Kick-off: heat-shielded tracked firefighting robot

Industrial and city fire brigades want a radio-controlled tracked robot that drives through fire to where crews can't go, then throws water from a monitor. We plan 30 a year. Brigades maintain it in garages with hand tools, a drill press and a hoist, and buy spares from the local bearing dealer.

Water
- 80 L/s with 10 bar at the nozzle.
- Aim 25 degrees to either side, and from 10 degrees down to 65 up.
- Water leaves within 25 s of the order, on arrival from the fire.
- Supply is two B hoses with Storz B couplings (lugs 89 mm apart). Brigade couplings and nozzles have G3 threads.

Driving
- 5 km/h on the level, a 25 degree ramp and a 150 mm step.
- It drags its own charged hoses, with up to 5.5 kN of pull at the tail.
- Four hours of mixed duty per charge, from the brigades' 48 V charging posts.

Surroundings
- 30 minutes at 1000 °C around the whole machine, after which it drives home by itself.
- IP65, as it works in its own spray.

Size
- At most 1950 mm long, 1200 wide and 1350 high in driving order, to suit trailers and plant gateways.
- 800 kg without water.

Cost
- Works cost of about 70,000 euros. Tooling must pay back at 30 machines a year.

We build special vehicles in small series. We weld, machine and cut sheet ourselves, and have the usual suppliers for castings, forgings, mouldings, plastics, springs, extrusions, gears, printed parts, circuit boards, coatings and catalogue drives.

Please come back with a layout, the load cases behind it, and a plain list of what it won't do.

# The design

**What the jet and the fire ask**

At 10 bar, water leaves at √(2 × 10⁶ / 1000) = 44.7 m/s, so 80 L/s pushes back with 3.6 kN. That force acts high up and tries to tip the robot over its last road wheels. It governs the layout as much as the fire does.

For the fire I take about 50 mm of microporous board round the hull. Its room has about 2.7 m² of wall. At an assumed 0.035 W/mK and 950 K across the board, 1.8 kW comes in, or 3.2 MJ in 30 minutes. Fifteen litres of pre-chilled water take that up by warming 51 K. Ceramic blanket conducts about four times as much and would need 200 mm a side. Even at the full 1350 mm of height, that leaves about 160 mm inside, and the batteries' smallest side is 190.

**Where the monitor hides**

An exposed monitor would put O-rings, motors and cameras straight into the fire, so it travels under an insulated hood. A bay ahead of the hull would need about 690 mm on top of the hull's 1430, which breaks the length limit. The monitor therefore stands on the hull, and the roof comes to 1200 mm.

A door in the front alone would stop the jet at 57 degrees, where its line meets the roof's front edge. So front and roof open as one piece, through 105 degrees. Two self-locking 2.5 kN screw actuators push on a lever of at least 47 mm, which gives 235 N m. I estimate that the door needs about 145. It opens in 12 s, and the main valve follows in 6 s.

**Keeping the jet from tipping it**

The nozzle's line passes through both aiming axes, so jet force puts no torque on the drives. Slew and pitch each use a self-locking 62:1 worm drive rated at 53 N m. The nozzle's 4.2 kg at 0.23 m asks for 10; imager, elbow and seal friction add to that. The ball race takes the water's thrust: with pipe losses, up to 1.3 MPa on a 92 mm seal is 8.6 kN. Its maker has yet to confirm that load.

The pipe loop between the axes leans at only 20 degrees, which puts the jet at 803 mm. An upright loop would raise it by 100 mm. Four-inch pipe would flow more easily, but its wider bends raise the jet by some 40 mm, so I stay with three-inch.

Level, the jet asks 3.6 × 0.80 = 2.9 kN m. The weight holds about 3.7 about the last wheel, by estimate. Batteries and cold store sit forward to help. I still want the jet to use no more than two thirds of what is held, so the controller throttles the main valve at low aim.

**Hull and skins**

A frame of 30 mm square tube, with 60 x 30 rails where the suspension loads enter, stands inside 3 mm stainless 304 skins. The insulation fills the bays between the tubes. Hood and fenders are 2 mm sheet. At 30 a year press tools don't pay, so skins are flat facets, laser-cut and folded. Graphite tape inside rows of M6 screws about 100 mm apart seals the large covers.

**Tracks that outlive their rubber**

A rubber belt would be gone after one fire. A hinged stainless chain of 50.8 mm pitch carries cast cleats with bonded EPDM pads. The pads have 6 mm to wear; when they burn, the robot comes home on the cleats' ribs. There are 132 cleats per machine, 3,960 a year, enough to spread a wax die's cost over. Two screws release each one.

The front idler's track run clears the floor by 190 mm, so a 150 mm step meets the sloping run below it. Four sprung wheels a side swing on arms with greased bronze bushes. Each strut has 22 mm of bump travel and 8 of droop. Nickel-alloy springs would stand more heat, but the cost aim decides for stainless ones behind an insulated shroud. Wheels run on sealed stainless 6004 bearings, a common size that a dealer can match.

**Driving across a narrow hull**

Both sprockets share one axis. Each side has 287 mm from the middle to the reducer's face, and the motor alone is 270 long. The width limit would add 70 mm a side, leaving 87 for a straight reducer of 28:1, which is too little. A right-angle reducer lets the 3 kW motors lie lengthwise.

At 3000 rpm, 28:1 gives 107 rpm on a 138 mm pitch radius, or 1.54 m/s. A ratio of 31:1 would add a tenth of pull, but leave no margin on speed.

- Rated torque is 250 N m a side and peak is 635, for about 3 s.
- The ramp asks 852 × 9.81 × sin 25° = 3.5 kN. With 5% rolling drag, that is 270 N m a side.
- The full hose pull asks about 410 N m a side.

The shaft is 45 mm at its keys and runs in two 32010 taper bearings. The short drum hub has two keys: at peak, 14 kN on each over 31 × 3.5 mm is 130 MPa if they share evenly. A single key would see 260, above the yield of cold 304. Hot 304 yields sooner; the hub's temperature has yet to be worked out. A laminate ring keeps the hot housing from the reducer.

**Power, cables and hoses**

Two bought 24 V, 150 Ah batteries in series give 48 V and 7.2 kWh. Servo drivers and controller sit on one tray, with the pump on a shelf above it. Motor phases have 25 mm² cores. Cables and hoses pass the hull's cover through slit silicone transits, with slack loops at the monitor. Coolant runs from the store through pump, two fan coils and the jackets of lamps and camera. The stop button opens the contactor: the brakes fall in, the main valve shuts, and cooling runs on.

**Building and reaching it**

1. The frame and skins are welded, then insulation, tray and electronics go in.
2. The pipework is welded on the bench and lowered in as one piece.
3. Drives, front panel, cold store, running gear and tracks follow.
4. The cover closes the hull. Batteries go down through their own well, then monitor, door, hood and fenders go on.

Batteries and their fuses are reached under the well's lid with the door open and the monitor raised. The track drives need the cover off, which is slow but spares the cover another hatch to seal. Whether a garage can do it with hand tools and a hoist has to be tried.

**Check against the brief**

- Size: met, at 1742 x 1060 x 1200 mm with the door shut, against 1950 x 1200 x 1350.
- Mass: missed. I estimate 852 kg dry. The weight also holds the jet, so I don't thin the structure. I ask the buyer whether 852 kg, plus what stronger motors add, may stand.
- Flow: missed at low aim. The full 10 bar is allowed from 10 degrees up, 8.4 bar level, and less below that, down to 7.2 at 15 degrees down. At 10 degrees down, with the pitch axis 0.62 m ahead of the last wheel, the full jet asks 3.6 × (0.80 cos 10° + 0.62 sin 10°) = 3.2 kN m, so 4.8 must be held. The missing 1.1 takes about 105 kg of ballast in the nose, 1.1 m ahead of that wheel; this adds to the mass, so I also ask which of the two comes first. Water runs at 17 m/s in the pipe; five elbows at an assumed factor of 0.4 cost 2.8 bar, so the inlets need at least 13. To be tested; I ask the buyer whether the brigades' pumps and hoses bring that.
- Aim: met, 30 degrees either way and from 15 down to 75 up, against 25, 10 and 65.
- Water in 25 s: met by drive speeds, 18 s.
- Hoses and threads: met, two Storz B inlets on G3, with lugs 89 mm apart, and a G3 nozzle.
- Speed: met, 5.5 km/h against 5.
- Ramp: missed as a steady climb, 270 N m against 250 rated.
- Hose pull: missed as a steady pull. It holds about 3.2 kN, and 5.5 kN only for seconds, on ground that grips at 0.65 or better. For this and the ramp, the motors need at least 410 / 250 = 1.64 times their rated torque, with servo drivers and fuses to match and the peak still held at 635 N m. Whether they fit lengthwise has to be worked out.
- Step: to be tested. Loose tow shackles hang to about 97 mm above the floor and will touch the step. They need a clip to hold them up, which isn't modelled yet.
- Four hours: to be tested; the batteries allow 1.8 kW on average, and the duty's own average has to be worked out.
- 48 V charging: to be tested. The 40 A socket suits the batteries, but stays dead until the post answers it. I ask the buyer what signal the posts give.
- Fire: to be tested. The board is rated at just 1000 °C, and the hood, metal paths and equipment add heat to my sum. It must be completed before release, and store or insulation enlarged to suit. Wheel seals, whose FKM stands about 200 °C, and springs are the next doubts: work out their temperatures, then shield them or change their material if need be.
- IP65: to be tested.
- Radio control: to be tested; the radio's 1000 m don't allow for walls and fire.
- Cost: not costed. Parts and tooling have to be priced before release. Folded sheet, catalogue drives and stainless springs serve it.

**What comes next**

The model below doesn't show any of this yet.

1. Select the stronger drives and find room for them; release waits for this.
2. Settle mass and low-aim flow with the buyer; release waits for this too, since ballast would alter the nose.
3. Complete the heat sum and the temperatures of drum hub, wheel seals and springs, and change what they call for; release waits for this.
4. Add the clips for the tow shackles.
5. Price parts and tooling; release waits for this.

design.py (build123d, millimetres) builds the pieces and their assembly, and ends with product, the parts list, where each made piece names the folder of its shop programs. Its other words: bodies: what moves as one, the first standing still; joins: how the copies of a body hold; joints: a tree, each at 0 in the pose drawn; stops: copies that meet at the end of a range; loops: pins that close a linkage; couples: gears, screws, belts and cables; rolls: how it runs on the floor; springs: their two ends; cables: drawn only; order: each copy with the way it comes from, and how far; show: about six seconds of the product at work; along: threaded on before the wire is fixed; yearly: how many are made in a year; spec: the ratings, loads, sizes and flows of such a product; drives: what moves each axis; tools: tool points with their payload. Part 1 of 6:

FILE: design.py
"""Heat-shielded tracked firefighting robot: insulated hull and hood, two steel tracks, a lifting door and an 80 L/s monitor.

x runs across, y to the rear, z up from the floor. Side 1 is the robot's left (+x), side -1 its right.
"""
import math
from functools import cache

from build123d import *


SIDES, SIDE_NAMES = (1, -1), {1: "left", -1: "right"}
STAINLESS = "stainless steel 304"
RED, BLACK, BRIGHT = "#d6161c paint", "#1d1d1f paint", "stainless steel"

# ---- Hull
HULL_HALF, HULL_FRONT, HULL_REAR, BELLY_Z, HULL_TOP = 350, -686, 745, 165, 575
NOSE_Z, TAIL_CHAMFER = 311, 40  # the nose and the tail slope at 45 degrees
HULL_SKIN, COVER_T, BODY_SKIN = 3, 5, 2
GASKET_T, THIN_GASKET_T, GASKET_SQUEEZE = 1.5, 1, 0.25  # as squeezed
TAPE_W, TAPE_AT = 5, 7  # graphite tape inside the rows of screws, narrow enough for 9 MPa at 5 kN a screw
HULL_IN, FRONT_IN, REAR_IN, FLOOR_IN = HULL_HALF - HULL_SKIN, HULL_FRONT + HULL_SKIN, HULL_REAR - HULL_SKIN, BELLY_Z + HULL_SKIN
NOSE_FOOT = HULL_FRONT + NOSE_Z - BELLY_Z
COVER_Z = HULL_TOP + COVER_T
COVER_EAR, COVER_REAR, COVER_TAIL_HALF = 442, 777, 355  # the cover is also the hood's floor
COVER_SCREW_YS, FRONT_RAIL_XS = (*range(-668, 700, 100), 727), [111 * (k - 2.5) for k in range(6)]
CABLE_PORT_D, HOOD_PORTS = 70, ((115, 112), (-180, -30))
REAR_PORT, REAR_PORT_SIZE = (0, 648), (260, 44)
WELL_HALF, WELL_SPAN, WELL_RIM, WELL_LID_T = 280, (-497, -135), 23, 4  # the battery well in the hood's floor
WELL_LID_Z = COVER_Z + THIN_GASKET_T + WELL_LID_T

# ---- Frame of square tube inside the skins
TUBE, TUBE_TALL, TUBE_WALL, TUBE_R = 30, 60, 3, 4
FRAME_X, FRAME_IN = HULL_IN - TUBE / 2, HULL_IN - TUBE
FRAME_FRONT, FRAME_TOP = FRONT_IN + GASKET_T, HULL_TOP - GASKET_T  # the frame stands back from the skins' edges by its gaskets
RAIL_Z, RAIL_FOOT, SILL_Z, WAIST_Z, NOSE_TUBE_Z = FRAME_TOP - TUBE / 2, FRAME_TOP - TUBE, FLOOR_IN + TUBE_TALL / 2, 402, 323.5
RIVET_NUT_D, RIVET_NUT_L, RIVET_NUT_HEAD = 9, 22, 13  # M6, closed end; its head is as thick as a squeezed gasket
SILL_TOP, WAIST_FOOT, WAIST_TOP = SILL_Z + TUBE_TALL / 2, WAIST_Z - TUBE_TALL / 2, WAIST_Z + TUBE_TALL / 2
SILL_SPAN, WAIST_SPAN = (-535, 700), (FRAME_FRONT + TUBE, 465)
REAR_POST_FOOT = 210
POST_YS = (-310, 10, 330)
BRACES = ((-440, -1), (-245, 1), (-45, -1), (155, 1), (355, -1))  # middle, and the way that the top leans
PIPE_FOOT_Y = 290
BELLY_TUBE_YS = (-505, -80, 120, PIPE_FOOT_Y, 660)
CROSS_HOLE_XS = (-222, -111, 0, 111, 222)
PANEL_SCREW_ZS = (NOSE_TUBE_Z, 440, RAIL_Z - TUBE)
DRIVE_PLATE_T = 12
STUB_D, PIVOT_SHANK_D, STRUT_BOSS_D, ROLLER_BOSS_D = 25, 32, 32, 40  # the welded bosses and their shanks

# ---- Insulation and equipment tray
BOARD_T, HOOD_BOARD_T = 50, 45
ROOM_HALF, ROOM_FRONT, ROOM_REAR, ROOM_TOP = 292, FRONT_IN + BOARD_T, REAR_IN - BOARD_T, HULL_TOP - BOARD_T
TRAY_Z, TRAY_T, TRAY_HALF, TRAY_SPAN = 222, 6, 287, (-519, 685)
TRAY_SPACER_D, TRAY_WINDOWS = 16, ((380, -470, -305), (380, -280, -115), (180, 350, 640))  # width, front and rear
SHELF_X, SHELF_Y, SHELF_W, SHELF_L, SHELF_H, SHELF_FOOT, SHELF_T = 167, 10, 176, 150, 110, 32, 4
SHELF_Z = TRAY_Z + SHELF_H
BATTERY_SIZE, BATTERY_YS, BATTERY_FOOT, BATTERY_SCREW_Y = (490, 190, 265), (-195, -390), 28, 50
# The cold store, 15 L, fills the nose, where its weight helps against the jet
TANK_HALF, TANK_SPAN, TANK_Z, TANK_TOP, TANK_SLOPE, TANK_T, TANK_SIDE_T = 264, (-608, -489), 230, 521, 86, 2, 4
TANK_IN, TANK_BAFFLE_XS, TANK_FOOT, TANK_FOOT_SPAN = TANK_HALF - TANK_SIDE_T, (-130, 0, 130), 23, (TRAY_SPAN[0], -465)
TANK_PORTS = ((1, 366), (1, 400), (1, 497), (-1, 429), (-1, 490))  # side and height: pump, chiller in, relief, return, chiller out; the air above them takes up the water's swell
TANK_PORT_Y, PROBE_AT = -556, (-520, 400)
WALL_LANE, ELBOW_L = 285, 26  # hoses and cables pass the batteries along the side boards
PCB_SIZE, PCB_T, PCB_HOLES, PCB_AT, PCB_LIFT = (130, 80), 1.6, (120, 70), (-SHELF_X, -22), 8
IO_PLUGS = {"Right lamp": (-45, -28), "Left lamp": (-27, -28), "Hood fan": (-9, -28), "Hull fan": (18, -28), "Contactor": (45, -28),
            "Supply": (-42, 28), "Stop": (-14, 28), "Probe": (6, 28), "Valve": (26, 28), "Pump": (45, 28)}
EAR, EAR_T = 14, 3
DRIVER_X, DRIVER_Y, PHASE_YS, PHASE_PLUG = 215, 250, (230, 255, 280), (20, 26)  # the plug's diameter and length
# Boxed units: length over the body, width, height; then each copy's x, y, z and turn
UNITS = {
    "Servo driver": ((200, 115, 55), [(s * DRIVER_X, DRIVER_Y, TRAY_Z, 90) for s in SIDES]),
    "Converter": ((90, 100, 45), [(s * DRIVER_X, 475, TRAY_Z, s * 90) for s in SIDES]),
    "Motor driver": ((90, 100, 40), [(-190, 222, COVER_Z, 0)]),
    "Power unit": ((130, 90, 80), [(SHELF_X, 0, TRAY_Z, 0)]),
    "Controller": ((130, 90, 60), [(-SHELF_X, 0, TRAY_Z, 0)]),
    "Radio": ((110, 46, 36), [(-SHELF_X, 56, SHELF_Z, 0)]),
    "Coolant pump": ((110, 56, 62), [(SHELF_X, 52, SHELF_Z, 180)]),
    "Fan coil": ((124, 56, 124), [(SHELF_X, -30, SHELF_Z, 0), (0, 235, COVER_Z, 0)]),
    "Gas sensor": ((90, 60, 40), [(-130, -430, WELL_LID_Z, 0)]),
}

# ---- Tracks
TRACK_X, TRACK_W, PITCH, TEETH = 441, 146, 50.8, 17
KNUCKLE_R, CHAIN_PIN_D, PIN_Z = 7, 8, 18
LINK_HALF, LINK_Z, PAD_Z = 38.5, -2, -5  # heights from the pins, toward the wheels
PAD_SIZE, PAD_SCREW_X, PAD_SEAT_Z, PAD_POCKET_D = (82, 33), 25, -7.5, 11
RIB_W, GROUSER, GROUSER_Y, GROUSER_Z, CROSSBAR_W = 13, (72, 4), 11.5, -12, 10  # on the cleat, inside the pad
CLEAT_SIZE, HORN_T, HORN_BASE, HORN_TIP, HORN_H = (88, 35), 7, 25, 17, 19
GROUND_LINKS, SEATED_PINS, TOP_LINKS = 18, 6, (11, 12)

# ---- Wheels and suspension
WHEEL_R, WHEEL_YS, IDLER = 82, (-392, -94, 203, 488), (-602, 297)
WHEEL_Z = PIN_Z + KNUCKLE_R + WHEEL_R
DISC_IN, DISC_OUT, DISC_WEB, RIM_T = 11, 33, (24, 30), 6  # from the middle of the track
WINDOW_D, WINDOW_R, WHEEL_BOLT_R, WHEEL_HOLES = 25, 57, 33, 8
HUB_D, HUB_PILOT_D, CAP_FLANGE_D, CAP_TOP = 78, 50, 56, 46
WHEEL_BEARING, BEARING_AT = (20, 42, 12), (-24, 9)  # 6004-2RS: bore, outside, width
HUB_SEAL, HUB_END = (26, 36, 7), -32  # DIN 3760, on the side of the hull
FIT_G6, FIT_M5, FIT_N7 = -0.01, 0.02, -0.02  # what the ISO 286 fits add to the size of a bearing seat
ROLLER_R, FRONT_ROLLER_Y, ROLLER_RING_T, AXLE_COLLAR_D, AXLE_FLATS = 50, -400, 3, 32, 27
ARM_OUT, ARM_T, ARM_REACH, PIVOT_Z = 399, 20, 120, 200
ARM_WAYS = (-1, 1, 1, 1)  # the first arm leads, the others trail
ARM_EYES = {"End arm": (56, 35), "Middle arm": (64, 0)}
ARM_KINDS = ("End arm", "Middle arm", "Middle arm", "End arm")
ARM_LOBES, ARM_RECESS, ARM_RIM = (25, 21, 16), 3, 9  # radii at pivot, axle and eye
JOURNAL_D, BUSH_D, BUSH_L, BUSH_FLANGE, BOSS_D = 30, 36, 12, 2, 48
ARM_HUB_L, ARM_NIPPLE_AT = 22, 16
ARM_IN = ARM_OUT - ARM_T - ARM_HUB_L
STRUT_L, STRUT_STROKE, STRUT_DROOP, STRUT_LEANS = 195, 22, 8, (-29, 0, 0, 29)
EYE_D, EYE_W, EYE_BORE, EYE_NECK = 40, 21, 16, 24
STRUT_X = ARM_OUT + EYE_W / 2
SHROUD_D, SHROUD_L, SHROUD_LIP, CUP_D, CUP_L, CAN_WALL, SEAT_T = 80, 122, 3, 58, 76, 2, 6
SPRING_SEAT, SPRING_L = EYE_NECK + SEAT_T, STRUT_L - 2 * (EYE_NECK + SEAT_T)
SPRING_D, SPRING_WIRE, SPRING_COILS, SPRING_FREE = 52, 10, 8, 146  # 155 N/mm: 1.7 kN under the standing robot, 0.5 drawn out and 5.1 at full bump
DAMPER_D, DAMPER_TOP, DAMPER_NUT_L, PISTON, DAMPER_KEY = 30, 121, 22, (97, 105), (6, 12.5)  # heights from the lower eye; the key's width and reach
LOW_HEAD_H = 9  # DIN 7984, M16
TAKEUP_TUBE, TAKEUP_WALL, TAKEUP_BAR, TAKEUP_PAD_T, TAKEUP_END_T = 50, 4, 41.4, 3, 8
TAKEUP_TUBE_R, TAKEUP_CHAMFER = 6, 2.5
TAKEUP_SPAN, TAKEUP_BAR_SPAN, TAKEUP_TRAVEL = (-530, -390), (-628, -456.3), 50
TAKEUP_X = HULL_HALF + TAKEUP_PAD_T + TAKEUP_TUBE / 2

# ---- Track drive
SPROCKET, TOOTH_TIP_R, RING_X, RING_T, RING_BORE = (577, 421), 153, 52, 8, 200
PITCH_R = PITCH / 2 / math.sin(math.pi / TEETH)
DRUM_D, DRUM_WALL, FLANGE_D, RING_BOLT_R, RING_BOLTS = 194, 4, 240, 112, 8
RING_IN, RING_OUT = RING_X - RING_T / 2, RING_X + RING_T / 2
RING_DOWEL_D, RING_DOWEL_ANGLE = 8, 112.5  # two dowels let a ring go on one way only
COVER_D, COVER_DOME, DOME_T, DOME_RADII = 244, 17, 3, (84, 103)
SHAFT_D, SHAFT_SPAN, KEY, KEY_SEAT = 45, (175, 494), (14, 9), 5.5  # DIN 6885 keys
REDUCER_KEY, DRUM_KEY = (230, 90), (468, 45)  # middle and length; the short drum hub has two keys
SHAFT_FIT, SHAFT_WASHER_T, SHAFT_HOLE_DEPTH = SHAFT_D - 0.03, 6, 32
DRIVE_BEARING, DRIVE_BEARING_XS = (50, 80, 20), (301, 404)  # 32010
HOUSING_D, HOUSING_SPAN, HOUSING_FLANGE, HOUSING_BOLT_R, HOUSING_BOLTS = 104, (295, 436), (164, 11), 68, 6
HOUSING_SEAT, SHIM_T = HULL_HALF + THIN_GASKET_T, 0.5
SEAL, DRUM_HUB_X, DRUM_HUB_D = (80, 8), 442, 96
CUP_ABUTMENT, HOUSING_NIPPLE_X = 73, 374  # the shoulder that the catalogue asks for a 32010, which clears its cage
REDUCER_X, REDUCER_FACE, REDUCER_BOLT, REDUCER_NECK, REDUCER_RATIO = 210, 287, 73, 185, 28
SERVO, SERVO_L, SERVO_PILOT, SERVO_BOLT_R = 130, 270, 110, 72.5  # 130 servo face

# ---- Hood and door
HOOD_HALF, ROOF_HALF, CREASE_Z, ROOF_Z = 411, 393, 1021, 1200
DOOR_FOOT, DOOR_LIP_Z, DOOR_BROW, DOOR_REAR = (-660, 596), 637, -388, -36  # the roof laps the hood's back
SEAM, SEAM_GAP = ((-600, 611), (-327, ROOF_Z)), 4
HOOD_BACK = ((-41, ROOF_Z - 4), (202, CREASE_Z), (346, 683), (346, 584))
HOOD_FOOT, HOOD_SCREW_YS = 30, (-540, -250, 30, 300)
LINING_REAR, LINING_TOP, LINING_NOSE = -66, 1190, ((-72, 1190), (-104, 1160))  # where the boards of door and hood meet under the roof
DOOR_SEAL_X, DOOR_SQUEEZE, STRIP_SQUEEZE, SILL_BOARD_FRONT = 362, 3, 1.5, -645
FOOT_SEAL_SPAN = (300, 324)
DOOR_PIVOT, DOOR_SWING = (20, 1055), 105
DOOR_ARM_X, DOOR_ARM_T, DOOR_RIB, NECK_RADII, NECK_END = 326, 8, 48, (168, 205), 255
CRANK_R, CRANK_ANGLE, ACTUATOR_FOOT, CLEVIS_D, CLEVIS_W, FORK_FOOT = 100, 275, (232, 640), 12, 28, 8.5
CLEVIS_BORE = CLEVIS_D + 0.1
DOOR_SHAFT_D, DOOR_BUSH_D, CHEEK_IN, CHEEK_T, CHEEK_L, CHEEK_FOOT = 20, 25, 346, 5, 260, 60
CRANK_BUSH_D, MOUNT_T = 14, 8
MOUNT_Z = COVER_Z + MOUNT_T

# ---- Fenders, fascia and rear housing
BODY_HALF, KNEE_Z, LEDGE_X, LEDGE_Z, TAIL_Y = 528, 619, 492, 683, 777
DECK_REAR, DECK_CORNER, DECK_TIP, DECK_SILL, DECK_FALL = -558, -658, -774, -606, 0.26
FASCIA_KNEE, FASCIA_FOOT = (-686, 549), (-674, 428)
FASCIA_NOTCH = ((97, 532), (131, 476), (227, 470), (266, 374), (354, 383), (368, 409))  # across and height
NOTCH_KNEE_X, NOTCH_RADII = 104, (8, 14, 14, 0, 10, 10)
MARKER = ((455, 501), (455, 458), (315, 438), (347, 477))
SKIRT = ((-577, 290), (-30, 361), (94, 456), (TAIL_Y, 586))
SHOULDER_X, SHOULDER_Z, SHOULDER_TOP, SHOULDER_REAR = 459, 856, (-405, 224), 284
FENDER_SCREW_X, FENDER_SCREW_YS, FENDER_TAB_X, FENDER_TAB_YS = 343, (400, 535, 726), 468, (-450, -150)
LUG_X, LUG_T, LUG_EYE, LUG_W, OUTRIGGER_Z = 471, 10, (-620, 627), 66, 560
OUTRIGGER_BAR, LUG_SCREW_YS = (60, 25), (-16, 16)
BOX_HALF, BOX_SPAN, BOX_TOP, BOX_KNEE, BOX_TAIL_Z = 333, (470, 742), 768, 592, 745
REAR_DECK_HALF, REAR_DECK_Z, REAR_SCREW_XS = 352, LEDGE_Z - BODY_SKIN, (-250, 0, 250)
LID_HALF, LID_FRONT, LID_LIFT, LID_HINGE_XS, HATCH_SIZE, HATCH_Y = 225, 520, 8, (-140, 140), (380, 96), 648
LID_PLUG, STOP_AT, STOP_BOSS_H, STOP_STEM = 34, (-280, 74), 8, 78  # the stop button stands on the box's slope, behind the hood
LID_AXIS, LID_SWING = (LID_FRONT - 7, BOX_TOP + LID_LIFT + 2), 173
LATCH_AT, ANTENNA_AT, ANTENNA_TOP = (250, 570), (292, 542), 860
SERVICE_T, SERVICE_PITCH = 4, 1.5
SERVICE_HOLES = {"Main switch": ((-60,), 22), "Release socket": ((0,), 22), "Charge socket": ((60,), 24), "Coolant coupling": ((-125, 125), 20)}
LAMP_X, LAMP_Z, LAMP_BOLT_R, CAMERA_Z, CAMERA_D, CAMERA_BOLT_R = 203, 429, 22.2, 433, 76, 29
JACKET_L, JACKET_PORT_AT, JACKET_PORT_R = 66, 58, 19  # the water jackets of camera and lamps end behind the insulation
SHACKLE_X, SHACKLE_STAND, SHACKLE_PIN_D, TOW_LUG_T = 288, 25, 12, 12
TOW_PLATE, TOW_BOLT_X = (84, 40, 6), 30
TOW_BAR = (HULL_IN - SHACKLE_X + TOW_PLATE[0] / 2, 36, 10)

# ---- Waterway and monitor
PIPE_D, PIPE_WALL, BEND_R, TEE_ARM = 88.9, 5.5, 76, 86  # 3 inch pipe, schedule 40; short-radius weld fittings
G3, G3_PITCH, G3_L, G3_RELIEF = 87.9, 2.309, 26, 5  # G3 pipe thread; it seals on its end face
PIPE_GASKET = (87, 78)
INLET_SEAL_T, PIPE_FOOT_HALF, PIPE_FOOT_L, PIPE_FOOT_T = 6.5, 100, 72, 5
PIPE_Z, TEE_Y, SLEW_Y, BRANCH_Y, BRANCH_Z = 285, 600, 14, 450, 490  # sprinklers and drain branch off ahead of the main valve, the pressure transmitter behind it
VALVE_L, VALVE_D, VALVE_BORE, BALL_D, VALVE_PAD, VALVE_BOLT, VALVE_MOTOR_H = 120, 120, 72, 106, 78, 36, 76  # the pad is ISO 5211 F10
VALVE_Y = SLEW_Y + BEND_R + VALVE_L / 2
SOCKET_TOP, SOCKET_DEPTH, G_HALF, G_HALF_PITCH = 62, 15, 21, 1.814  # G1/2 outlets
DRAIN_D, DRAIN_SEAL_T, BELLY_VALVES = 26, 3, {"Relief valve": (65, 400), "Bilge valve": (-65, 400)}
INLET_X, INLET_BOX, INLET_NIPPLE_L, OVERALL_REAR = TEE_ARM + BEND_R, (250, 60, 75), 166, 948  # box: half width, depth, half height
RISER_FLANGE_T, SWIVEL_D, SWIVEL_BOLT_R, SWIVEL_BOLT_ANGLES = 24, 208, 94, (30, 150, 210, 270, 330)
SWIVEL_NECK, SWIVEL_L, SWIVEL_BORE, SPIGOT_D, SEAL_AT = 10, 95, 80, 92, (47, 56)
LINER_D, WORM_BORE, WORM_PILOT_H, RISER_SEAL = 98, 154.4, 3, (98, 2.3)  # the last is the recess for an O-ring 90 x 3
SLEEVE_BOLT_R, WORM_AT, WORM_RATIO = 68, (96, 38), 62
# With the door open and water aboard, the weight holds 3.7 kN m about the last wheel; the full jet would ask 2.9 level and 3.4 aimed right down.
# The main valve keeps the jet to two thirds of what is held: the full 10 bar from 10 degrees up, 8.4 level, and 7.2 right down.
LOOP_TILT = 20  # the loop lies low, to keep the jet's lever short
WORM_FACE, WORM_MOTOR_L, WORM_MOTOR_BOLT = -88, 120, 21
LOOP_Z = COVER_Z + SWIVEL_L + BEND_R
LOOP_X = BEND_R + SWIVEL_L + SWIVEL_NECK
PITCH_Y, PITCH_Z = SLEW_Y - 2 * BEND_R * math.cos(math.radians(LOOP_TILT)), LOOP_Z + 2 * BEND_R * math.sin(math.radians(LOOP_TILT))
NOZZLE_NIPPLE_L, NOZZLE_L, NOZZLE_STROKE = 70, 225, 25
SPRINKLER_XS, SPRINKLER_Z, SPRINKLER_STAND, SPRINKLER_LEAN, SPRINKLER_SPLAY, BRANCH_BORE = (-300, 300), 990, 36, 17, 25, 16
CLAW_R, CLAW_ANGLE, CLAW_TURN, LEDGE_T, LEDGE_GAP = (44.5, 50, 55), 36, 108, 5, 0.2  # Storz B, DIN 14308: the claws stand 89 apart

# ---- Standard fasteners: head diameter and height by thread
CAP_HEADS = {3: (5.5, 3), 4: (7, 4), 5: (8.5, 5), 6: (10, 6), 8: (13, 8), 10: (16, 10), 12: (18, 12), 16: (24, 16)}
BUTTON_HEADS = {3: (5.7, 1.65), 4: (7.6, 2.2), 5: (9.5, 2.75), 6: (10.5, 3.3)}
HEXAGONS = {4: (7, 2.8), 5: (8, 3.5), 8: (13, 5.3), 10: (16, 6.4), 12: (18, 7.5), 16: (24, 10)}
CLEAR = {3: 3.4, 4: 4.5, 5: 5.5, 6: 6.6, 8: 9, 10: 11, 12: 13}
WELD_NUTS, WELD_NUT_HOLES = {4: (9, 3.5), 5: (10, 4)}, {4: 6, 5: 7}  # DIN 929
FINE = 1.5  # pitch of the fine threads, M16 to M24
FOOTED = (Align.CENTER, Align.CENTER, Align.MIN)


# ======================================================================== Sketch and feature helpers
def polar(r, angle, about=(0, 0)):
    return about[0] + r * math.cos(math.radians(angle)), about[1] + r * math.sin(math.radians(angle))


def outline(plane, points):
    """A polygon on a plane, to be extruded or revolved."""
    with BuildSketch(plane) as sketch:
        Polygon(*points, align=None)
    return sketch.sketch


def half_section(*points):
    """The half section of a round piece, as (diameter, z) corners."""
    return outline(Plane.XZ, [(d / 2, z) for d, z in points])


def rod(d, start, end, mode=Mode.ADD):
    """A cylinder from one point to another."""
    way = Vector(end) - Vector(start)
    with Locations(Plane(start, z_dir=way)):
        Cylinder(d / 2, way.length, align=FOOTED, mode=mode)


def block(xs, ys, zs, mode=Mode.ADD):
    """A box between two values on each axis."""
    with Locations((sum(xs) / 2, sum(ys) / 2, sum(zs) / 2)):
        Box(*(abs(b - a) for a, b in (xs, ys, zs)), mode=mode)


def holes(d, points, way, depth):
    """Flat-ended holes from each point along one direction."""
    with Locations(*[Plane(at, z_dir=way) for at in points]):
        Cylinder(d / 2, depth, align=FOOTED, mode=Mode.SUBTRACT)


def down(d, points, z, depth):
    holes(d, [(x, y, z) for x, y in points], (0, 0, -1), depth)


def ring_of(r, count, start=0):
    return [polar(r, start + k * 360 / count) for k in range(count)]


def corners(dx, dy, about=(0, 0)):
    return [(about[0] + i * dx, about[1] + j * dy) for i in SIDES for j in SIDES]


def inset(path, by):
    """An open path of (y, z) corners, moved to its left."""
    ways = [(Vector(*b) - Vector(*a)).normalized() for a, b in zip(path, path[1:])]
    lefts = [Vector(-w.Y, w.X) for w in ways]
    moved = [Vector(*at) + (a + b) * (by / (1 + a.dot(b))) for at, a, b in zip(path, lefts[:1] + lefts, lefts + lefts[-1:])]
    return [(v.X, v.Y) for v in moved]


def strips(path, half):
    """The facets of a sheet that is folded along x, from its (y, z) path; half is one half width, or one for each corner."""
    halves = half if isinstance(half, (list, tuple)) else [half] * len(path)
    return [[(-u, *a), (u, *a), (v, *b), (-v, *b)] for a, b, u, v in zip(path, path[1:], halves, halves[1:])]


def facet_normal(facet):
    return sum((a.cross(b) for a, b in zip(facet, facet[1:] + facet[:1])), Vector()).normalized()


def facet_edges(facet):
    """Each edge with the direction that leads from it into the facet."""
    return [(a, b, facet_normal(facet).cross((b - a).normalized())) for a, b in zip(facet, facet[1:] + facet[:1])]


def shared_edge(a, b, facet):
    """The edge of the facet on which the edge from a to b lies, if there is one."""
    for c, d, into in facet_edges(facet):
        way = (d - c).normalized()
        if max((v - c).cross(way).length for v in (a, b)) < 0.3 and 0 < ((a + b) / 2 - c).dot(way) < (d - c).length:
            return c, d, into


def folded(facets, t, inward, beside=()):
    """Folded sheet of thickness t, with an inside radius of t, from the facets of its outer face; the metal lies toward inward of the first.

    Each facet is folded to the first one before it that it touches. Where it meets another, or one of a piece beside it, both stand back for a corner weld.
    """
    facets, beside = [[[Vector(v) for v in f] for f in group] for group in (facets, beside)]
    if facet_normal(facets[0]).dot(Vector(inward)) < 0:
        facets[0].reverse()
    parents = {}
    for k, facet in enumerate(facets[1:], 1):
        parents[k], way, (c, d, _) = next((j, b - a, e) for j in range(k) for a, b, _ in facet_edges(facet) if (e := shared_edge(a, b, facets[j])))
        if way.dot(d - c) > 0:
            facet.reverse()
    flats, tangents = [], {}
    for k, facet in enumerate(facets):
        normal, lines = facet_normal(facet), []
        for a, b, into in facet_edges(facet):
            j, other = next(((j, e[2]) for j, f in enumerate(facets + beside) if j != k and (e := shared_edge(a, b, f))), (None, None))
            back, fold = 0, j is not None and (parents.get(k) == j or parents.get(j) == k)
            if other is not None:
                turn, convex = math.pi - math.acos(into.dot(other)), other.dot(normal) > 0
                back = (t * convex + t * fold) * math.tan(turn / 2) + (0.2 if j < len(facets) and not fold else 0)
            lines.append((a + into * back, (b - a).normalized(), into, (j, turn, convex) if fold else None))
        points = [p + way * ((q - p).dot(into) / way.dot(into)) for (p, way, _, _), (q, _, into, _) in zip(lines[-1:] + lines, lines)]
        flats.append((Face(Wire.make_polygon(points)), normal))
        for a, b, (_, way, _, fold) in zip(points, points[1:] + points[:1], lines):
            if fold:
                tangents[k, fold[0]] = a, b, way, normal, *fold[1:]
    with BuildPart() as sheet:
        for k, (face, normal) in enumerate(flats):
            if k:
                (a, b, way, across, turn, convex), (c, d, *_) = tangents[parents[k], k], tangents[k, parents[k]]
                a, b = a + way * max(0, (d - a).dot(way)), b + way * min(0, (c - b).dot(way))
                axis = Axis(a + across * (2 * t if convex else -t), -way if convex else way)
                revolve(Face(Wire.make_polygon([a, b, b + across * t, a + across * t])), axis, math.degrees(turn))
            extrude(face, t, dir=normal)
    return sheet.part


def mirrored(facets):
    return [[(-x, y, z) for x, y, z in facet] for facet in facets]


def handed(part, side):
    """The piece for the left side as it is, or its mirror image for the right."""
    with BuildPart() as p:
        add(part)
        if side < 0:
            mirror(about=Plane.YZ, mode=Mode.REPLACE)
    return p.part


def box_section(plane, w, h, wall=TUBE_WALL, r=TUBE_R):
    with BuildSketch(plane) as sketch:
        RectangleRounded(w, h, r)
        RectangleRounded(w - 2 * wall, h - 2 * wall, r - wall, mode=Mode.SUBTRACT)
    return sketch.sketch


def sleeve(outside, bore, start, end, lead=0):
    """A plain round sleeve along z; lead chamfers its outer edges."""
    with BuildPart() as p:
        rim = [(outside - 2 * lead, start), (outside, start + lead), (outside, end - lead), (outside - 2 * lead, end)] if lead else [(outside, start), (outside, end)]
        revolve(half_section((bore, start), *rim, (bore, end)), Axis.Z)
    return p.part


def frame(origin, z_dir, x_dir=None):
    return Location(Plane(origin=origin, x_dir=x_dir, z_dir=z_dir))


def outward(side, x, y, z, turn=0):
    """A place on one side whose z points away from the hull; turn is the angle of its x above the rearward direction."""
    return frame((side * x, y, z), (side, 0, 0), (0, *polar(1, turn)))


def point(place, x=0, y=0, z=0):
    return tuple((place * Pos(x, y, z)).position)


def direction(place, x=0, y=0, z=1):
    return tuple(round(a - b, 6) for a, b in zip(point(place, x, y, z), point(place)))


# ======================================================================== Worked-out places
def meet(a, ra, b, rb, side):
    """Where two circles cross, to the left (1) or right (-1) of the way from a to b."""
    d = math.dist(a, b)
    return polar(ra, bearing(a, b) + side * math.degrees(math.acos((d * d + ra * ra - rb * rb) / (2 * d * ra))), a)


def bearing(a, b):
    return math.degrees(math.atan2(b[1] - a[1], b[0] - a[0]))


def wrapped(pin, wheels, way, done):
    """Chain pins from one pin on, link by link round the wheels (centre, radius); way 1 keeps them on the left."""
    pins = [pin]
    while not done(pins[-1]):
        angles = [bearing(pins[-1], c) - way * math.degrees(math.asin(min(1, r / math.dist(pins[-1], c)))) for c, r in wheels]
        if way * math.sin(math.radians(angles[-1] - angles[0])) < 0:
            wheels, angles = wheels[1:], angles[1:]
        pins.append(polar(PITCH, angles[0], pins[-1]))
    return pins[1:]


def track_pins():
    """All pins of one track, rearward along the ground and forward over the top, the first pin on the sprocket, and the pin on the return roller."""
    clear, slack = WHEEL_R + KNUCKLE_R + 0.05, 5  # the slack lets the last wheel swing back as it rises
    first = (WHEEL_YS[0] + WHEEL_YS[-1] - GROUND_LINKS * PITCH) / 2
    ground = [(first + k * PITCH, PIN_Z) for k in range(GROUND_LINKS + 1)]
    rear = wrapped(ground[-1], [((WHEEL_YS[-1], WHEEL_Z), clear + slack), (SPROCKET, PITCH_R)], 1, lambda p: math.dist(p, SPROCKET) < math.hypot(PITCH_R, PITCH))
    entry = meet(SPROCKET, PITCH_R, rear[-1], PITCH, 1)
    seated = [polar(PITCH_R, bearing(SPROCKET, entry) + k * 360 / TEETH, SPROCKET) for k in range(SEATED_PINS)]
    front = wrapped(ground[0], [((WHEEL_YS[0], WHEEL_Z), clear), (IDLER, clear)], -1, lambda p: p[0] > IDLER[0] - KNUCKLE_R and p[1] > IDLER[1])
    crest = meet(seated[-1], TOP_LINKS[0] * PITCH, front[-1], TOP_LINKS[1] * PITCH, -1)
    top = [polar(k * PITCH, bearing(a, b), a) for a, b, n in zip((seated[-1], crest), (crest, front[-1]), TOP_LINKS) for k in range(1, n + 1)]
    return ground + rear + seated + top[:-1] + front[::-1], entry, crest


PINS, ENTRY_PIN, CREST_PIN = track_pins()
LINKS = [Pos(0, *a) * Rot(bearing(a, b), 0, 0) for a, b in zip(PINS, PINS[1:] + PINS[:1])]
TOP_FRONT_PIN = min(PINS[PINS.index(CREST_PIN):][:TOP_LINKS[1]], key=lambda at: abs(at[0] - FRONT_ROLLER_Y))
ROLLERS = [polar(ROLLER_R + KNUCKLE_R + 0.05, angle - 90, pin) for pin, angle in ((CREST_PIN, bearing(IDLER, SPROCKET)), (TOP_FRONT_PIN, bearing(TOP_FRONT_PIN, CREST_PIN)))]
PIVOTS = [(y - way * ARM_REACH, PIVOT_Z) for y, way in zip(WHEEL_YS, ARM_WAYS)]
LOWER_EYES = [(y + way * ARM_EYES[kind][0], z + ARM_EYES[kind][1]) for (y, z), way, kind in zip(PIVOTS, ARM_WAYS, ARM_KINDS)]
UPPER_EYES = [polar(STRUT_L, 90 + lean, eye) for eye, lean in zip(LOWER_EYES, STRUT_LEANS)]
ARM_RANGES = [[round(way * ((bearing(p, meet(p, math.dist(p, low), top, length, -way)) - bearing(p, low) + 180) % 360 - 180), 2) for length in (STRUT_L + STRUT_DROOP, STRUT_L - STRUT_STROKE)]
              for p, low, top, way in zip(PIVOTS, LOWER_EYES, UPPER_EYES, ARM_WAYS)]
CRANK_PIN = polar(CRANK_R, CRANK_ANGLE, DOOR_PIVOT)
ACTUATOR_L = math.dist(ACTUATOR_FOOT, CRANK_PIN)
ACTUATOR_STROKE = math.dist(ACTUATOR_FOOT, polar(CRANK_R, CRANK_ANGLE - DOOR_SWING, DOOR_PIVOT)) - ACTUATOR_L
BELLY_PATH = [(FRONT_IN, NOSE_Z - HULL_SKIN), (NOSE_FOOT, BELLY_Z), (HULL_REAR - TAIL_CHAMFER, BELLY_Z), (HULL_REAR, BELLY_Z + TAIL_CHAMFER), (HULL_REAR, HULL_TOP)]
DOOR_PATH = [DOOR_FOOT, (DOOR_FOOT[0], DOOR_LIP_Z), (DOOR_BROW, ROOF_Z), (DOOR_REAR, ROOF_Z)]
BOX_PATH = [(BOX_SPAN[0], REAR_DECK_Z), (BOX_SPAN[0], BOX_TOP), (BOX_KNEE, BOX_TOP), (BOX_SPAN[1], BOX_TAIL_Z), (BOX_SPAN[1], REAR_DECK_Z)]


def along(line, z):
    """The y of a line of two (y, z) points at the height z."""
    (y0, z0), (y1, z1) = line
    return y0 + (y1 - y0) * (z - z0) / (z1 - z0)


def hood_x(z):
    return HOOD_HALF - max(0, z - CREASE_Z) * (HOOD_HALF - ROOF_HALF) / (ROOF_Z - CREASE_Z)


def deck(x, y):
    """A point of the front deck, which falls toward the nose."""
    return x, y, KNEE_Z + (y - DECK_REAR) * DECK_FALL


def fascia(x, z, edge):
    """A point of the fascia's face that runs from its knee to that edge; the fascia sweeps back parallel to the deck's rim."""
    rim = Vector(deck(0, DECK_TIP)) - Vector(deck(BODY_HALF, DECK_CORNER))
    swept = rim * (1 - x / BODY_HALF)
    return x, along((FASCIA_KNEE, edge), z - swept.Z) + swept.Y, z


def unit_places(name):
    return [Pos(x, y, z) * Rot(0, 0, turn) for x, y, z, turn in UNITS[name][1]]


UNIT_EARS = [(f"{name}-{k + 1}", point(at, u, v)) for name, ((l, w, _), _) in UNITS.items() for k, at in enumerate(unit_places(name)) for u, v in corners((l + EAR) / 2, w / 2 - 8)]


def unit_screws(level):
    """Where the ears of the boxed units that stand at that height are screwed down."""
    return [(x, y) for _, (x, y, z) in UNIT_EARS if abs(z - level) < 1]


DECK_EDGE = deck(BODY_HALF, DECK_CORNER)[1:]
PANEL_SCREWS = [(x, z) for z in (NOSE_TUBE_Z, RAIL_Z) for x in CROSS_HOLE_XS] + [(s * FRAME_X, z) for s in SIDES for z in PANEL_SCREW_ZS]
COVER_SCREWS = [(x, FRAME_FRONT + TUBE / 2) for x in FRONT_RAIL_XS] + [(x, REAR_IN - TUBE / 2) for x in CROSS_HOLE_XS] + [(s * FRAME_X, y) for s in SIDES for y in COVER_SCREW_YS]
HOOD_SCREWS = [(s * (HOOD_HALF + 19), y) for s in SIDES for y in HOOD_SCREW_YS] + [(x, HULL_REAR + 19) for x in REAR_SCREW_XS]
FENDER_SCREWS = [(s * FENDER_SCREW_X, y) for s in SIDES for y in FENDER_SCREW_YS]
WELL_AT, WELL_SIZE = (0, sum(WELL_SPAN) / 2), (2 * WELL_HALF, WELL_SPAN[1] - WELL_SPAN[0])
WELL_SCREWS = [at for u, v in ((80, (WELL_SIZE[1] + WELL_RIM) / 2), (240, (WELL_SIZE[1] + WELL_RIM) / 2), (WELL_HALF + WELL_RIM / 2, 90)) for at in corners(u, v, WELL_AT)]
TRAY_SCREWS = [(s * CROSS_HOLE_XS[-2 if y == PIPE_FOOT_Y else -1], y) for y in BELLY_TUBE_YS for s in SIDES]
BATTERY_HOLES = corners((BATTERY_SIZE[0] + BATTERY_FOOT) / 2, BATTERY_SCREW_Y)
BATTERY_SCREWS = [(x, middle + y) for middle in BATTERY_YS for x, y in BATTERY_HOLES]
SHELF_HOLES = corners(SHELF_W / 2 + 20, 55)
SHELF_SCREWS = [(s * SHELF_X + x, SHELF_Y + y) for s in SIDES for x, y in SHELF_HOLES]
TANK_SCREWS = [(s * (TANK_HALF + 13), y) for s in SIDES for y in (TANK_FOOT_SPAN[0] + 10, TANK_FOOT_SPAN[1] - 10)]
PIPE_FOOT_SCREWS = [(s * x, PIPE_FOOT_Y) for s in SIDES for x in (62, 86)]
CHEEK_SCREWS = [(s * (CHEEK_IN - 36), DOOR_PIVOT[0] + y) for s in SIDES for y in (-100, 0, 100)]
FORK_SCREWS = [(s * DOOR_ARM_X, ACTUATOR_FOOT[0] + y) for s in SIDES for y in (-26, 26)]
SERVICE_SCREWS = corners(HATCH_SIZE[0] / 2 - 20, HATCH_SIZE[1] / 2 - 20, (0, HATCH_Y))
HINGE_SCREWS = [[(x + u, LID_AXIS[0] + v) for x in LID_HINGE_XS for u in (-18, 18)] for v in (-20, 20)]  # on the box, on the lid
SWIVEL_BOLTS = [polar(SWIVEL_BOLT_R, a) for a in SWIVEL_BOLT_ANGLES]
SLEEVE_BOLTS = ring_of(SLEEVE_BOLT_R, 4, 45)
CAMERA_BOLTS = ring_of(CAMERA_BOLT_R, 3, 90)
LAMP_BOLTS = ring_of(LAMP_BOLT_R, 3, 90)
SPRINKLERS = [frame((x, along(HOOD_BACK[1:3], SPRINKLER_Z), SPRINKLER_Z), (0, *polar(1, bearing(*HOOD_BACK[1:3]) + 90)), (1, 0, 0)) * Rot(0, 0, math.copysign(SPRINKLER_SPLAY, x)) for x in SPRINKLER_XS]
TOW_SEATS = [((NOSE_FOOT - 21, BELLY_Z + 21), 225), ((HULL_REAR - TAIL_CHAMFER / 2, BELLY_Z + TAIL_CHAMFER / 2), -45)]  # a point of the slope and its normal
TOW_FEET = [frame((s * SHACKLE_X, *seat), (0, *polar(1, normal)), (s, 0, 0)) for s in SIDES for seat, normal in TOW_SEATS]


# ======================================================================== Frame
@cache
def make_top_rail():
    with BuildPart() as p:
        extrude(box_section(Plane.XZ.offset(-REAR_IN), TUBE, TUBE), REAR_IN - FRAME_FRONT)
        down(RIVET_NUT_D, [(0, y) for y in COVER_SCREW_YS], TUBE / 2, TUBE / 2)
    return p.part


@cache
def make_sill():
    with BuildPart() as p:
        extrude(box_section(Plane.XZ.offset(-SILL_SPAN[1]), TUBE, TUBE_TALL), SILL_SPAN[1] - SILL_SPAN[0])
        holes(PIVOT_SHANK_D, [(TUBE / 2, y, z - SILL_Z) for y, z in PIVOTS], (-1, 0, 0), TUBE)
    return p.part


@cache
def make_waist_rail():
    with BuildPart() as p:
        extrude(box_section(Plane.XZ.offset(-WAIST_SPAN[1]), TUBE, TUBE_TALL), WAIST_SPAN[1] - WAIST_SPAN[0])
        holes(STUB_D, [(TUBE / 2, y, z - WAIST_Z) for y, z in UPPER_EYES], (-1, 0, 0), TUBE)
    return p.part


@cache
def make_front_post():
    with BuildPart() as p:
        extrude(box_section(Plane.XY.offset(NOSE_Z), TUBE, TUBE), RAIL_FOOT - NOSE_Z)
        holes(RIVET_NUT_D, [(0, -TUBE / 2, z) for z in PANEL_SCREW_ZS], (0, 1, 0), TUBE / 2)
    return p.part


@cache
def make_rear_post():
    with BuildPart() as p:
        extrude(box_section(Plane.XY.offset(REAR_POST_FOOT), TUBE, TUBE), RAIL_FOOT - REAR_POST_FOOT)
    return p.part


@cache
def make_upper_post():
    with BuildPart() as p:
        extrude(box_section(Plane.XY.offset(WAIST_TOP), TUBE, TUBE), RAIL_FOOT - WAIST_TOP)
    return p.part


BRACE_L = (WAIST_FOOT - SILL_TOP) * math.sqrt(2)


@cache
def make_brace():
    """A diagonal, mitred at 45 degrees at both ends."""
    with BuildPart() as p:
        extrude(box_section(Plane.XY, TUBE, TUBE), BRACE_L / 2 + TUBE, both=True)
        for end in SIDES:
            split(bisect_by=Plane((0, 0, end * BRACE_L / 2), z_dir=(0, -end, end)), keep=Keep.BOTTOM)
    return p.part


@cache
def make_cross_tube():
    with BuildPart() as p:
        extrude(box_section(Plane.YZ, TUBE, TUBE), FRAME_IN, both=True)
        down(RIVET_NUT_D, [(x, 0) for x in CROSS_HOLE_XS], TUBE / 2, TUBE / 2)
    return p.part


@cache
def make_front_rail():
    """Takes the front panel's top screws, and between them the cover's front ones."""
    with BuildPart() as p:
        extrude(box_section(Plane.YZ, TUBE, TUBE), FRAME_IN, both=True)
        holes(RIVET_NUT_D, [(x, -TUBE / 2, 0) for x in CROSS_HOLE_XS], (0, 1, 0), TUBE / 2)
        down(RIVET_NUT_D, [(x, 0) for x in FRONT_RAIL_XS], TUBE / 2, TUBE / 2)
    return p.part


DRIVE_BOLTS = ring_of(HOUSING_BOLT_R, HOUSING_BOLTS)
DRIVE_PLATE_SPAN = ((WAIST_SPAN[1], REAR_IN - TUBE), (SILL_TOP, RAIL_FOOT))


@cache
def make_drive_plate():
    """Carries the bearing housing and the reducer; its origin is the sprocket's axis."""
    (y0, y1), (z0, z1) = DRIVE_PLATE_SPAN
    with BuildPart() as p:
        block((y0 - SPROCKET[0], y1 - SPROCKET[0]), (z0 - SPROCKET[1], z1 - SPROCKET[1]), (0, DRIVE_PLATE_T))
        down(HOUSING_D + 0.3, [(0, 0)], DRIVE_PLATE_T, DRIVE_PLATE_T)
        down(10, DRIVE_BOLTS + corners(REDUCER_BOLT, REDUCER_BOLT), DRIVE_PLATE_T, DRIVE_PLATE_T)
    return p.part


def boss(d, length, shank, thread, depth, journal=0, shank_d=STUB_D):
    """A welded boss: z = 0 is the outside of the hull, the shank goes through the frame, and its end is tapped."""
    end = length + journal
    nose = [(d - 2, length), (JOURNAL_D - 0.15, length), (JOURNAL_D - 0.15, end - 1), (JOURNAL_D - 2, end)] if journal else [(d - 2, length)]
    drill_point = end - depth - 0.3 * thread
    with BuildPart() as p:
        revolve(half_section((0, -shank), (shank_d - 2, -shank), (shank_d - 0.2, 0.9 - shank), (shank_d - 0.2, 0), (d, 0), (d, length - 1), *nose,
                             (thread, end), (thread, end - depth), (0, drill_point)), Axis.Z)
    return p.part


@cache
def make_pivot_stub():
    return boss(BOSS_D, ARM_IN - BUSH_FLANGE - 0.2 - HULL_HALF, HULL_SKIN + TUBE, 12, 30, ARM_OUT - ARM_IN + 2 * BUSH_FLANGE + 0.5, PIVOT_SHANK_D)


@cache
def make_strut_boss():
    return boss(STRUT_BOSS_D, ARM_OUT - HULL_HALF, HULL_SKIN + TUBE, EYE_BORE, 28)


@cache
def make_roller_boss():
    return boss(ROLLER_BOSS_D, ARM_OUT - HULL_HALF, HULL_SKIN, 20, 29)


@cache
def make_outrigger():
    """Takes the lifting lug's load into the top rail."""
    length = LUG_X - LUG_T / 2 - HULL_HALF
    with BuildPart() as p:
        Box(*OUTRIGGER_BAR, length, align=FOOTED)
        down(10, [(y, 0) for y in LUG_SCREW_YS], length, 26)
    return p.part


@cache
def make_tow_lug():
    with BuildPart() as p:
        with BuildSketch():
            Polygon((TOW_PLATE[2], -17), (SHACKLE_STAND, -17), (SHACKLE_STAND, 17), (TOW_PLATE[2], 17), align=None)
            with Locations((SHACKLE_STAND, 0)):
                Circle(17)
                Circle(SHACKLE_PIN_D / 2 + 0.5, mode=Mode.SUBTRACT)
        extrude(amount=TOW_LUG_T / 2, both=True)
    return p.part


TOW_BOLTS = [(s * TOW_BOLT_X, 0) for s in SIDES]


@cache
def make_tow_plate():
    """The lug's foot; z = 0 is the outside of the hull."""
    with BuildPart() as p:
        with BuildSketch():
            RectangleRounded(*TOW_PLATE[:2], 4)
        extrude(amount=TOW_PLATE[2])
        down(CLEAR[10], TOW_BOLTS, TOW_PLATE[2], TOW_PLATE[2])
    return p.part


@cache
def make_tow_bar():
    """Tapped for the plate's bolts, it takes the pull into the hull's side."""
    length, wide, t = TOW_BAR
    with BuildPart() as p:
        block((-TOW_PLATE[0] / 2, length - TOW_PLATE[0] / 2), (-wide / 2, wide / 2), (0, t))
        down(10, TOW_BOLTS, t, t)
    return p.part


# ======================================================================== Hull
@cache
def make_hull_side():
    edge = [(FRONT_IN, HULL_TOP), *BELLY_PATH]
    with BuildPart() as p:
        extrude(outline(Plane.YZ, edge), HULL_SKIN / 2, both=True)
        for d, spots in ((PIVOT_SHANK_D, PIVOTS), (STUB_D, UPPER_EYES + ROLLERS), (HOUSING_D + 1, [SPROCKET]), (12, [(SPROCKET[0] + u, SPROCKET[1] + v) for u, v in DRIVE_BOLTS])):
            holes(d, [(-HULL_SKIN, *spot) for spot in spots], (1, 0, 0), 2 * HULL_SKIN)
    return p.part


@cache
def make_belly():
    """Nose, floor and rear wall in one sheet."""
    facets = strips(BELLY_PATH, HULL_IN)
    with BuildPart() as p:
        add(folded([facets[1], facets[0], *facets[2:]], HULL_SKIN, (0, 0, 1)))
        holes(PIPE_D + 1, [(s * INLET_X, HULL_REAR, PIPE_Z) for s in SIDES], (0, -1, 0), HULL_SKIN)
        for at in TOW_FEET:
            holes(CLEAR[10], [point(at, x, y) for x, y in TOW_BOLTS], direction(at, z=-1), HULL_SKIN)
        for d, spots in ((DRAIN_D + 4, [(0, BRANCH_Y)]), (17, BELLY_VALVES.values())):
            down(d, spots, FLOOR_IN, HULL_SKIN)
    return p.part


@cache
def make_inlet_box():
    """A pan on the rear wall, against which the hose couplings bear."""
    half, depth, high = INLET_BOX
    rim = [(-half, PIPE_Z - high), (half, PIPE_Z - high), (half, PIPE_Z + high), (-half, PIPE_Z + high)]
    walls = [[(u, HULL_REAR + depth, v), (x, HULL_REAR + depth, z), (x, HULL_REAR, z), (u, HULL_REAR, v)] for (u, v), (x, z) in zip(rim, rim[1:] + rim[:1])]
    with BuildPart() as p:
        add(folded([[(x, HULL_REAR + depth, z) for x, z in rim], *walls], HULL_SKIN, (0, -1, 0)))
        holes(PIPE_D + 1, [(s * INLET_X, HULL_REAR + depth, PIPE_Z) for s in SIDES], (0, -1, 0), HULL_SKIN)
    return p.part


@cache
def make_front_panel():
    with BuildPart() as p:
        block((-HULL_HALF, HULL_HALF), (HULL_FRONT, FRONT_IN), (NOSE_Z, HULL_TOP))
        for d, spots in ((CLEAR[6], PANEL_SCREWS), (25, [(s * LAMP_X, LAMP_Z) for s in SIDES]), (30, [(0, CAMERA_Z)]), (CLEAR[4], [(u, CAMERA_Z + v) for u, v in CAMERA_BOLTS]),
                         (3, [(s * LAMP_X + u, LAMP_Z + v) for s in SIDES for u, v in LAMP_BOLTS])):
            holes(d, [(x, HULL_FRONT, z) for x, z in spots], (0, 1, 0), HULL_SKIN)
    return p.part


@cache
def make_camera_bezel():
    with BuildPart() as p:
        revolve(half_section((26.4, 0), (CAMERA_D, 0), (CAMERA_D, 5), (CAMERA_D - 4, 7), (20, 7), (16, 5), (16, 4), (26.4, 4)), Axis.Z)
        down(CLEAR[4], CAMERA_BOLTS, 7, 7)
    return p.part


@cache
def make_lamp_bezel():
    """The lamp screws into it through the panel, M24."""
    with BuildPart() as p:
        revolve(half_section((24, 0), (52, 0), (52, 6), (50, 7), (37, 7), (37, 22), (34, 24), (24, 24)), Axis.Z)
        down(CLEAR[3], LAMP_BOLTS, 7, 7)
    return p.part


def well_outline(grow):
    with BuildSketch() as sketch:
        with Locations(WELL_AT):
            RectangleRounded(*(v + 2 * grow for v in WELL_SIZE), 8 + grow)
    return sketch.sketch

@cache
def make_hull_cover():
    side = [(HULL_HALF, HULL_FRONT), (HULL_HALF + 20, SILL_BOARD_FRONT), (HOOD_HALF, SILL_BOARD_FRONT), (COVER_EAR, SEAM[0][0])]
    for y in FENDER_TAB_YS:
        side += [(COVER_EAR, y - 50), (FENDER_TAB_X + 18, y - 25), (FENDER_TAB_X + 18, y + 25), (COVER_EAR, y + 50)]
    side += [(COVER_EAR, HOOD_BACK[-1][0]), (COVER_TAIL_HALF, HOOD_BACK[-1][0] + 20), (COVER_TAIL_HALF, COVER_REAR)]
    with BuildPart() as p:
        with BuildSketch(Plane.XY.offset(HULL_TOP)):
            Polygon(*side, *[(-x, y) for x, y in side[::-1]], align=None)
            with Locations(REAR_PORT):
                SlotOverall(*REAR_PORT_SIZE, mode=Mode.SUBTRACT)
            add(well_outline(0), mode=Mode.SUBTRACT)
        extrude(amount=COVER_T)
        tabs = [(s * FENDER_TAB_X, y) for s in SIDES for y in FENDER_TAB_YS]
        for d, spots in ((CLEAR[6], COVER_SCREWS), (CLEAR[5], tabs), (CABLE_PORT_D, HOOD_PORTS), (PIPE_D + 1, [(0, SLEW_Y)]),
                         (CLEAR[8], [(x, SLEW_Y + y) for x, y in SWIVEL_BOLTS]), (5, HOOD_SCREWS + WELL_SCREWS), (4, unit_screws(COVER_Z))):
            down(d, spots, COVER_Z, COVER_T)
    return p.part


@cache
def make_well_lid():
    """With the door open and the monitor raised, the batteries and their fuses are reached under it; the drives need the cover off."""
    with BuildPart() as p:
        extrude(well_outline(WELL_RIM).moved(Pos(0, 0, WELL_LID_Z - WELL_LID_T)), WELL_LID_T)
        for d, spots in ((CLEAR[5], WELL_SCREWS), (4, unit_screws(WELL_LID_Z))):
            down(d, spots, WELL_LID_Z, WELL_LID_T)
    return p.part


# ======================================================================== Equipment carriers
@cache
def make_tray():
    with BuildPart() as p:
        with BuildSketch(Plane.XY.offset(TRAY_Z - TRAY_T)):
            with Locations((0, sum(TRAY_SPAN) / 2)):
                RectangleRounded(2 * TRAY_HALF, TRAY_SPAN[1] - TRAY_SPAN[0], 10)
            for wide, front, rear in TRAY_WINDOWS:
                with Locations((0, (front + rear) / 2)):
                    RectangleRounded(wide, rear - front, 20, mode=Mode.SUBTRACT)
        extrude(amount=TRAY_T)
        for d, spots in ((CLEAR[6], TRAY_SCREWS), (6, BATTERY_SCREWS + TANK_SCREWS + PIPE_FOOT_SCREWS), (5, SHELF_SCREWS), (4, unit_screws(TRAY_Z))):
            down(d, spots, TRAY_Z, TRAY_T)
    return p.part


def shelf(side):
    half, foot = SHELF_W / 2, SHELF_W / 2 + SHELF_FOOT
    panel = lambda a, b: [(a[0], -SHELF_L / 2, a[1]), (b[0], -SHELF_L / 2, b[1]), (b[0], SHELF_L / 2, b[1]), (a[0], SHELF_L / 2, a[1])]
    legs = [panel((s * half, SHELF_H), (s * half, SHELF_T)) for s in SIDES]
    feet = [panel((s * half, SHELF_T), (s * foot, SHELF_T)) for s in SIDES]
    with BuildPart() as p:
        add(folded([panel((-half, SHELF_H), (half, SHELF_H)), *legs, *feet], SHELF_T, (0, 0, -1)))
        down(CLEAR[5], SHELF_HOLES, SHELF_T, SHELF_T)
        down(4, [(x - side * SHELF_X, y - SHELF_Y) for x, y in unit_screws(SHELF_Z) if x * side > 0], SHELF_H, SHELF_T)
        if side < 0:
            down(3, corners(PCB_HOLES[0] / 2, PCB_HOLES[1] / 2, (0, PCB_AT[1] - SHELF_Y)), SHELF_H, SHELF_T)
    return p.part


@cache
def make_pump_shelf():
    return shelf(1)


@cache
def make_radio_shelf():
    return shelf(-1)


@cache
def make_io_board():
    """Switches the contactor, pump, fans, valve and lamps, and reads the stop button and the tank's probe."""
    with BuildPart() as p:
        with BuildSketch():
            Rectangle(*PCB_SIZE)
            with GridLocations(*PCB_HOLES, 2, 2):
                Circle(1.6, mode=Mode.SUBTRACT)
        extrude(amount=PCB_T)
    return p.part


TANK_PATH = [(TANK_SPAN[0], TANK_TOP), (TANK_SPAN[0], TANK_Z + TANK_SLOPE), (TANK_SPAN[0] + TANK_SLOPE, TANK_Z), (TANK_SPAN[1], TANK_Z), (TANK_SPAN[1], TANK_TOP)]


def tank_side(side):
    """One end of the cold store, which runs down as its leg; each port is tapped M12 x 1.5."""
    x, (front, rear), foot = TANK_HALF, TANK_FOOT_SPAN, TRAY_Z + TANK_SIDE_T
    edge = [*TANK_PATH[:2], (front - 3, TANK_Z), (front, TANK_Z + 4), (front, foot), (rear, foot), (rear, TANK_Z + 30), (TANK_SPAN[1], TANK_Z + TANK_SLOPE), TANK_PATH[-1]]
    with BuildPart() as p:
        add(folded([[(x, y, z) for y, z in edge], [(x, front, foot), (x, rear, foot), (x + TANK_FOOT, rear, foot), (x + TANK_FOOT, front, foot)]], TANK_SIDE_T, (-1, 0, 0)))
        down(CLEAR[6], [(u, v) for u, v in TANK_SCREWS if u > 0], foot, TANK_SIDE_T)
        holes(12, [(x, TANK_PORT_Y, z) for s, z in TANK_PORTS if s == side], (-1, 0, 0), TANK_SIDE_T)
    return handed(p.part, side)


@cache
def make_tank_side():
    return tank_side(1)


@cache
def make_right_tank_side():
    return tank_side(-1)


@cache
def make_tank_trough():
    """Front, slope and floor."""
    facets = strips(TANK_PATH[:4], TANK_IN)
    with BuildPart() as p:
        add(folded([facets[1], facets[0], facets[2]], TANK_T, (0, 1, 1)))
    return p.part


@cache
def make_tank_top():
    """Top and rear wall."""
    front, rear = TANK_SPAN
    with BuildPart() as p:
        add(folded(strips([(rear, TANK_Z + TANK_T), (rear, TANK_TOP), (front + TANK_T, TANK_TOP)], TANK_IN), TANK_T, (0, -1, 0)))
    return p.part


@cache
def make_tank_baffle():
    """Ties the walls every 130, which keeps them at 110 MPa when the relief valve opens; water and air pass its corners."""
    inside = inset([*TANK_PATH, *TANK_PATH[:2]], TANK_T)[1:-1]
    with BuildPart() as p:
        with BuildSketch(Plane.YZ) as web:
            Polygon(*inside, align=None)
            chamfer(web.vertices(), 12)
            with Locations((sum(TANK_SPAN) / 2, TANK_TOP - 120)):
                SlotOverall(140, 50, rotation=90, mode=Mode.SUBTRACT)
        extrude(amount=TANK_T / 2, both=True)
    return p.part


# ======================================================================== Tracks and wheels
@cache
def make_track_cleat():
    """Its horn passes through the link and guides the wheels. Its grousers key the pad, and stand over the screws' heads when the pad is gone."""
    with BuildPart() as p:
        with BuildSketch(Plane.XY.offset(PAD_Z)):
            RectangleRounded(*CLEAT_SIZE, 3)
        extrude(amount=LINK_Z - PAD_Z)
        with BuildSketch(Plane.YZ) as horn:
            half = [(HORN_BASE / 2, LINK_Z), (HORN_BASE / 2, KNUCKLE_R), (HORN_TIP / 2, KNUCKLE_R + HORN_H)]
            Polygon(*half, *[(-y, z) for y, z in half[::-1]], align=None)
            fillet(horn.vertices().group_by(Axis.Y)[-1], 3)
            with Locations((0, KNUCKLE_R + HORN_H / 2)):
                RectangleRounded(9, 9, 2, mode=Mode.SUBTRACT)
        extrude(amount=HORN_T / 2, both=True)
        fillet([e for e in p.edges() if abs(e.center().Z - LINK_Z) < 0.01 and abs(e.center().X) < HORN_T and abs(e.center().Y) < HORN_BASE / 2 + 1], 0.5)
        with BuildSketch(Plane.XY.offset(PAD_Z)):
            SlotCenterToCenter(2 * PAD_SCREW_X, RIB_W)
        extrude(amount=PAD_SEAT_Z - PAD_Z)
        with BuildSketch(Plane.XY.offset(PAD_Z)) as grousers:
            with Locations(*[(0, s * GROUSER_Y) for s in SIDES]):
                SlotOverall(*GROUSER)
            Rectangle(CROSSBAR_W, 2 * GROUSER_Y)
            fillet([v for v in grousers.vertices() if abs(v.X) < CROSSBAR_W and abs(v.Y) < GROUSER_Y], 1)
        extrude(amount=GROUSER_Z - PAD_Z)
        fillet([e for e in p.edges() if abs(e.center().Z - PAD_Z) < 0.01 and abs(e.center().X) < GROUSER[0] / 2 + 1 and abs(e.center().Y) < GROUSER_Y + GROUSER[1]], 0.5)
        fillet([e for e in p.edges() if abs(e.center().Z - PAD_SEAT_Z) < 0.01 and abs(e.center().X) < CROSSBAR_W and abs(e.center().Y) < 1], 0.5)
        down(CLEAR[5], [(s * PAD_SCREW_X, 0) for s in SIDES], LINK_Z, LINK_Z - PAD_SEAT_Z)
    return p.part
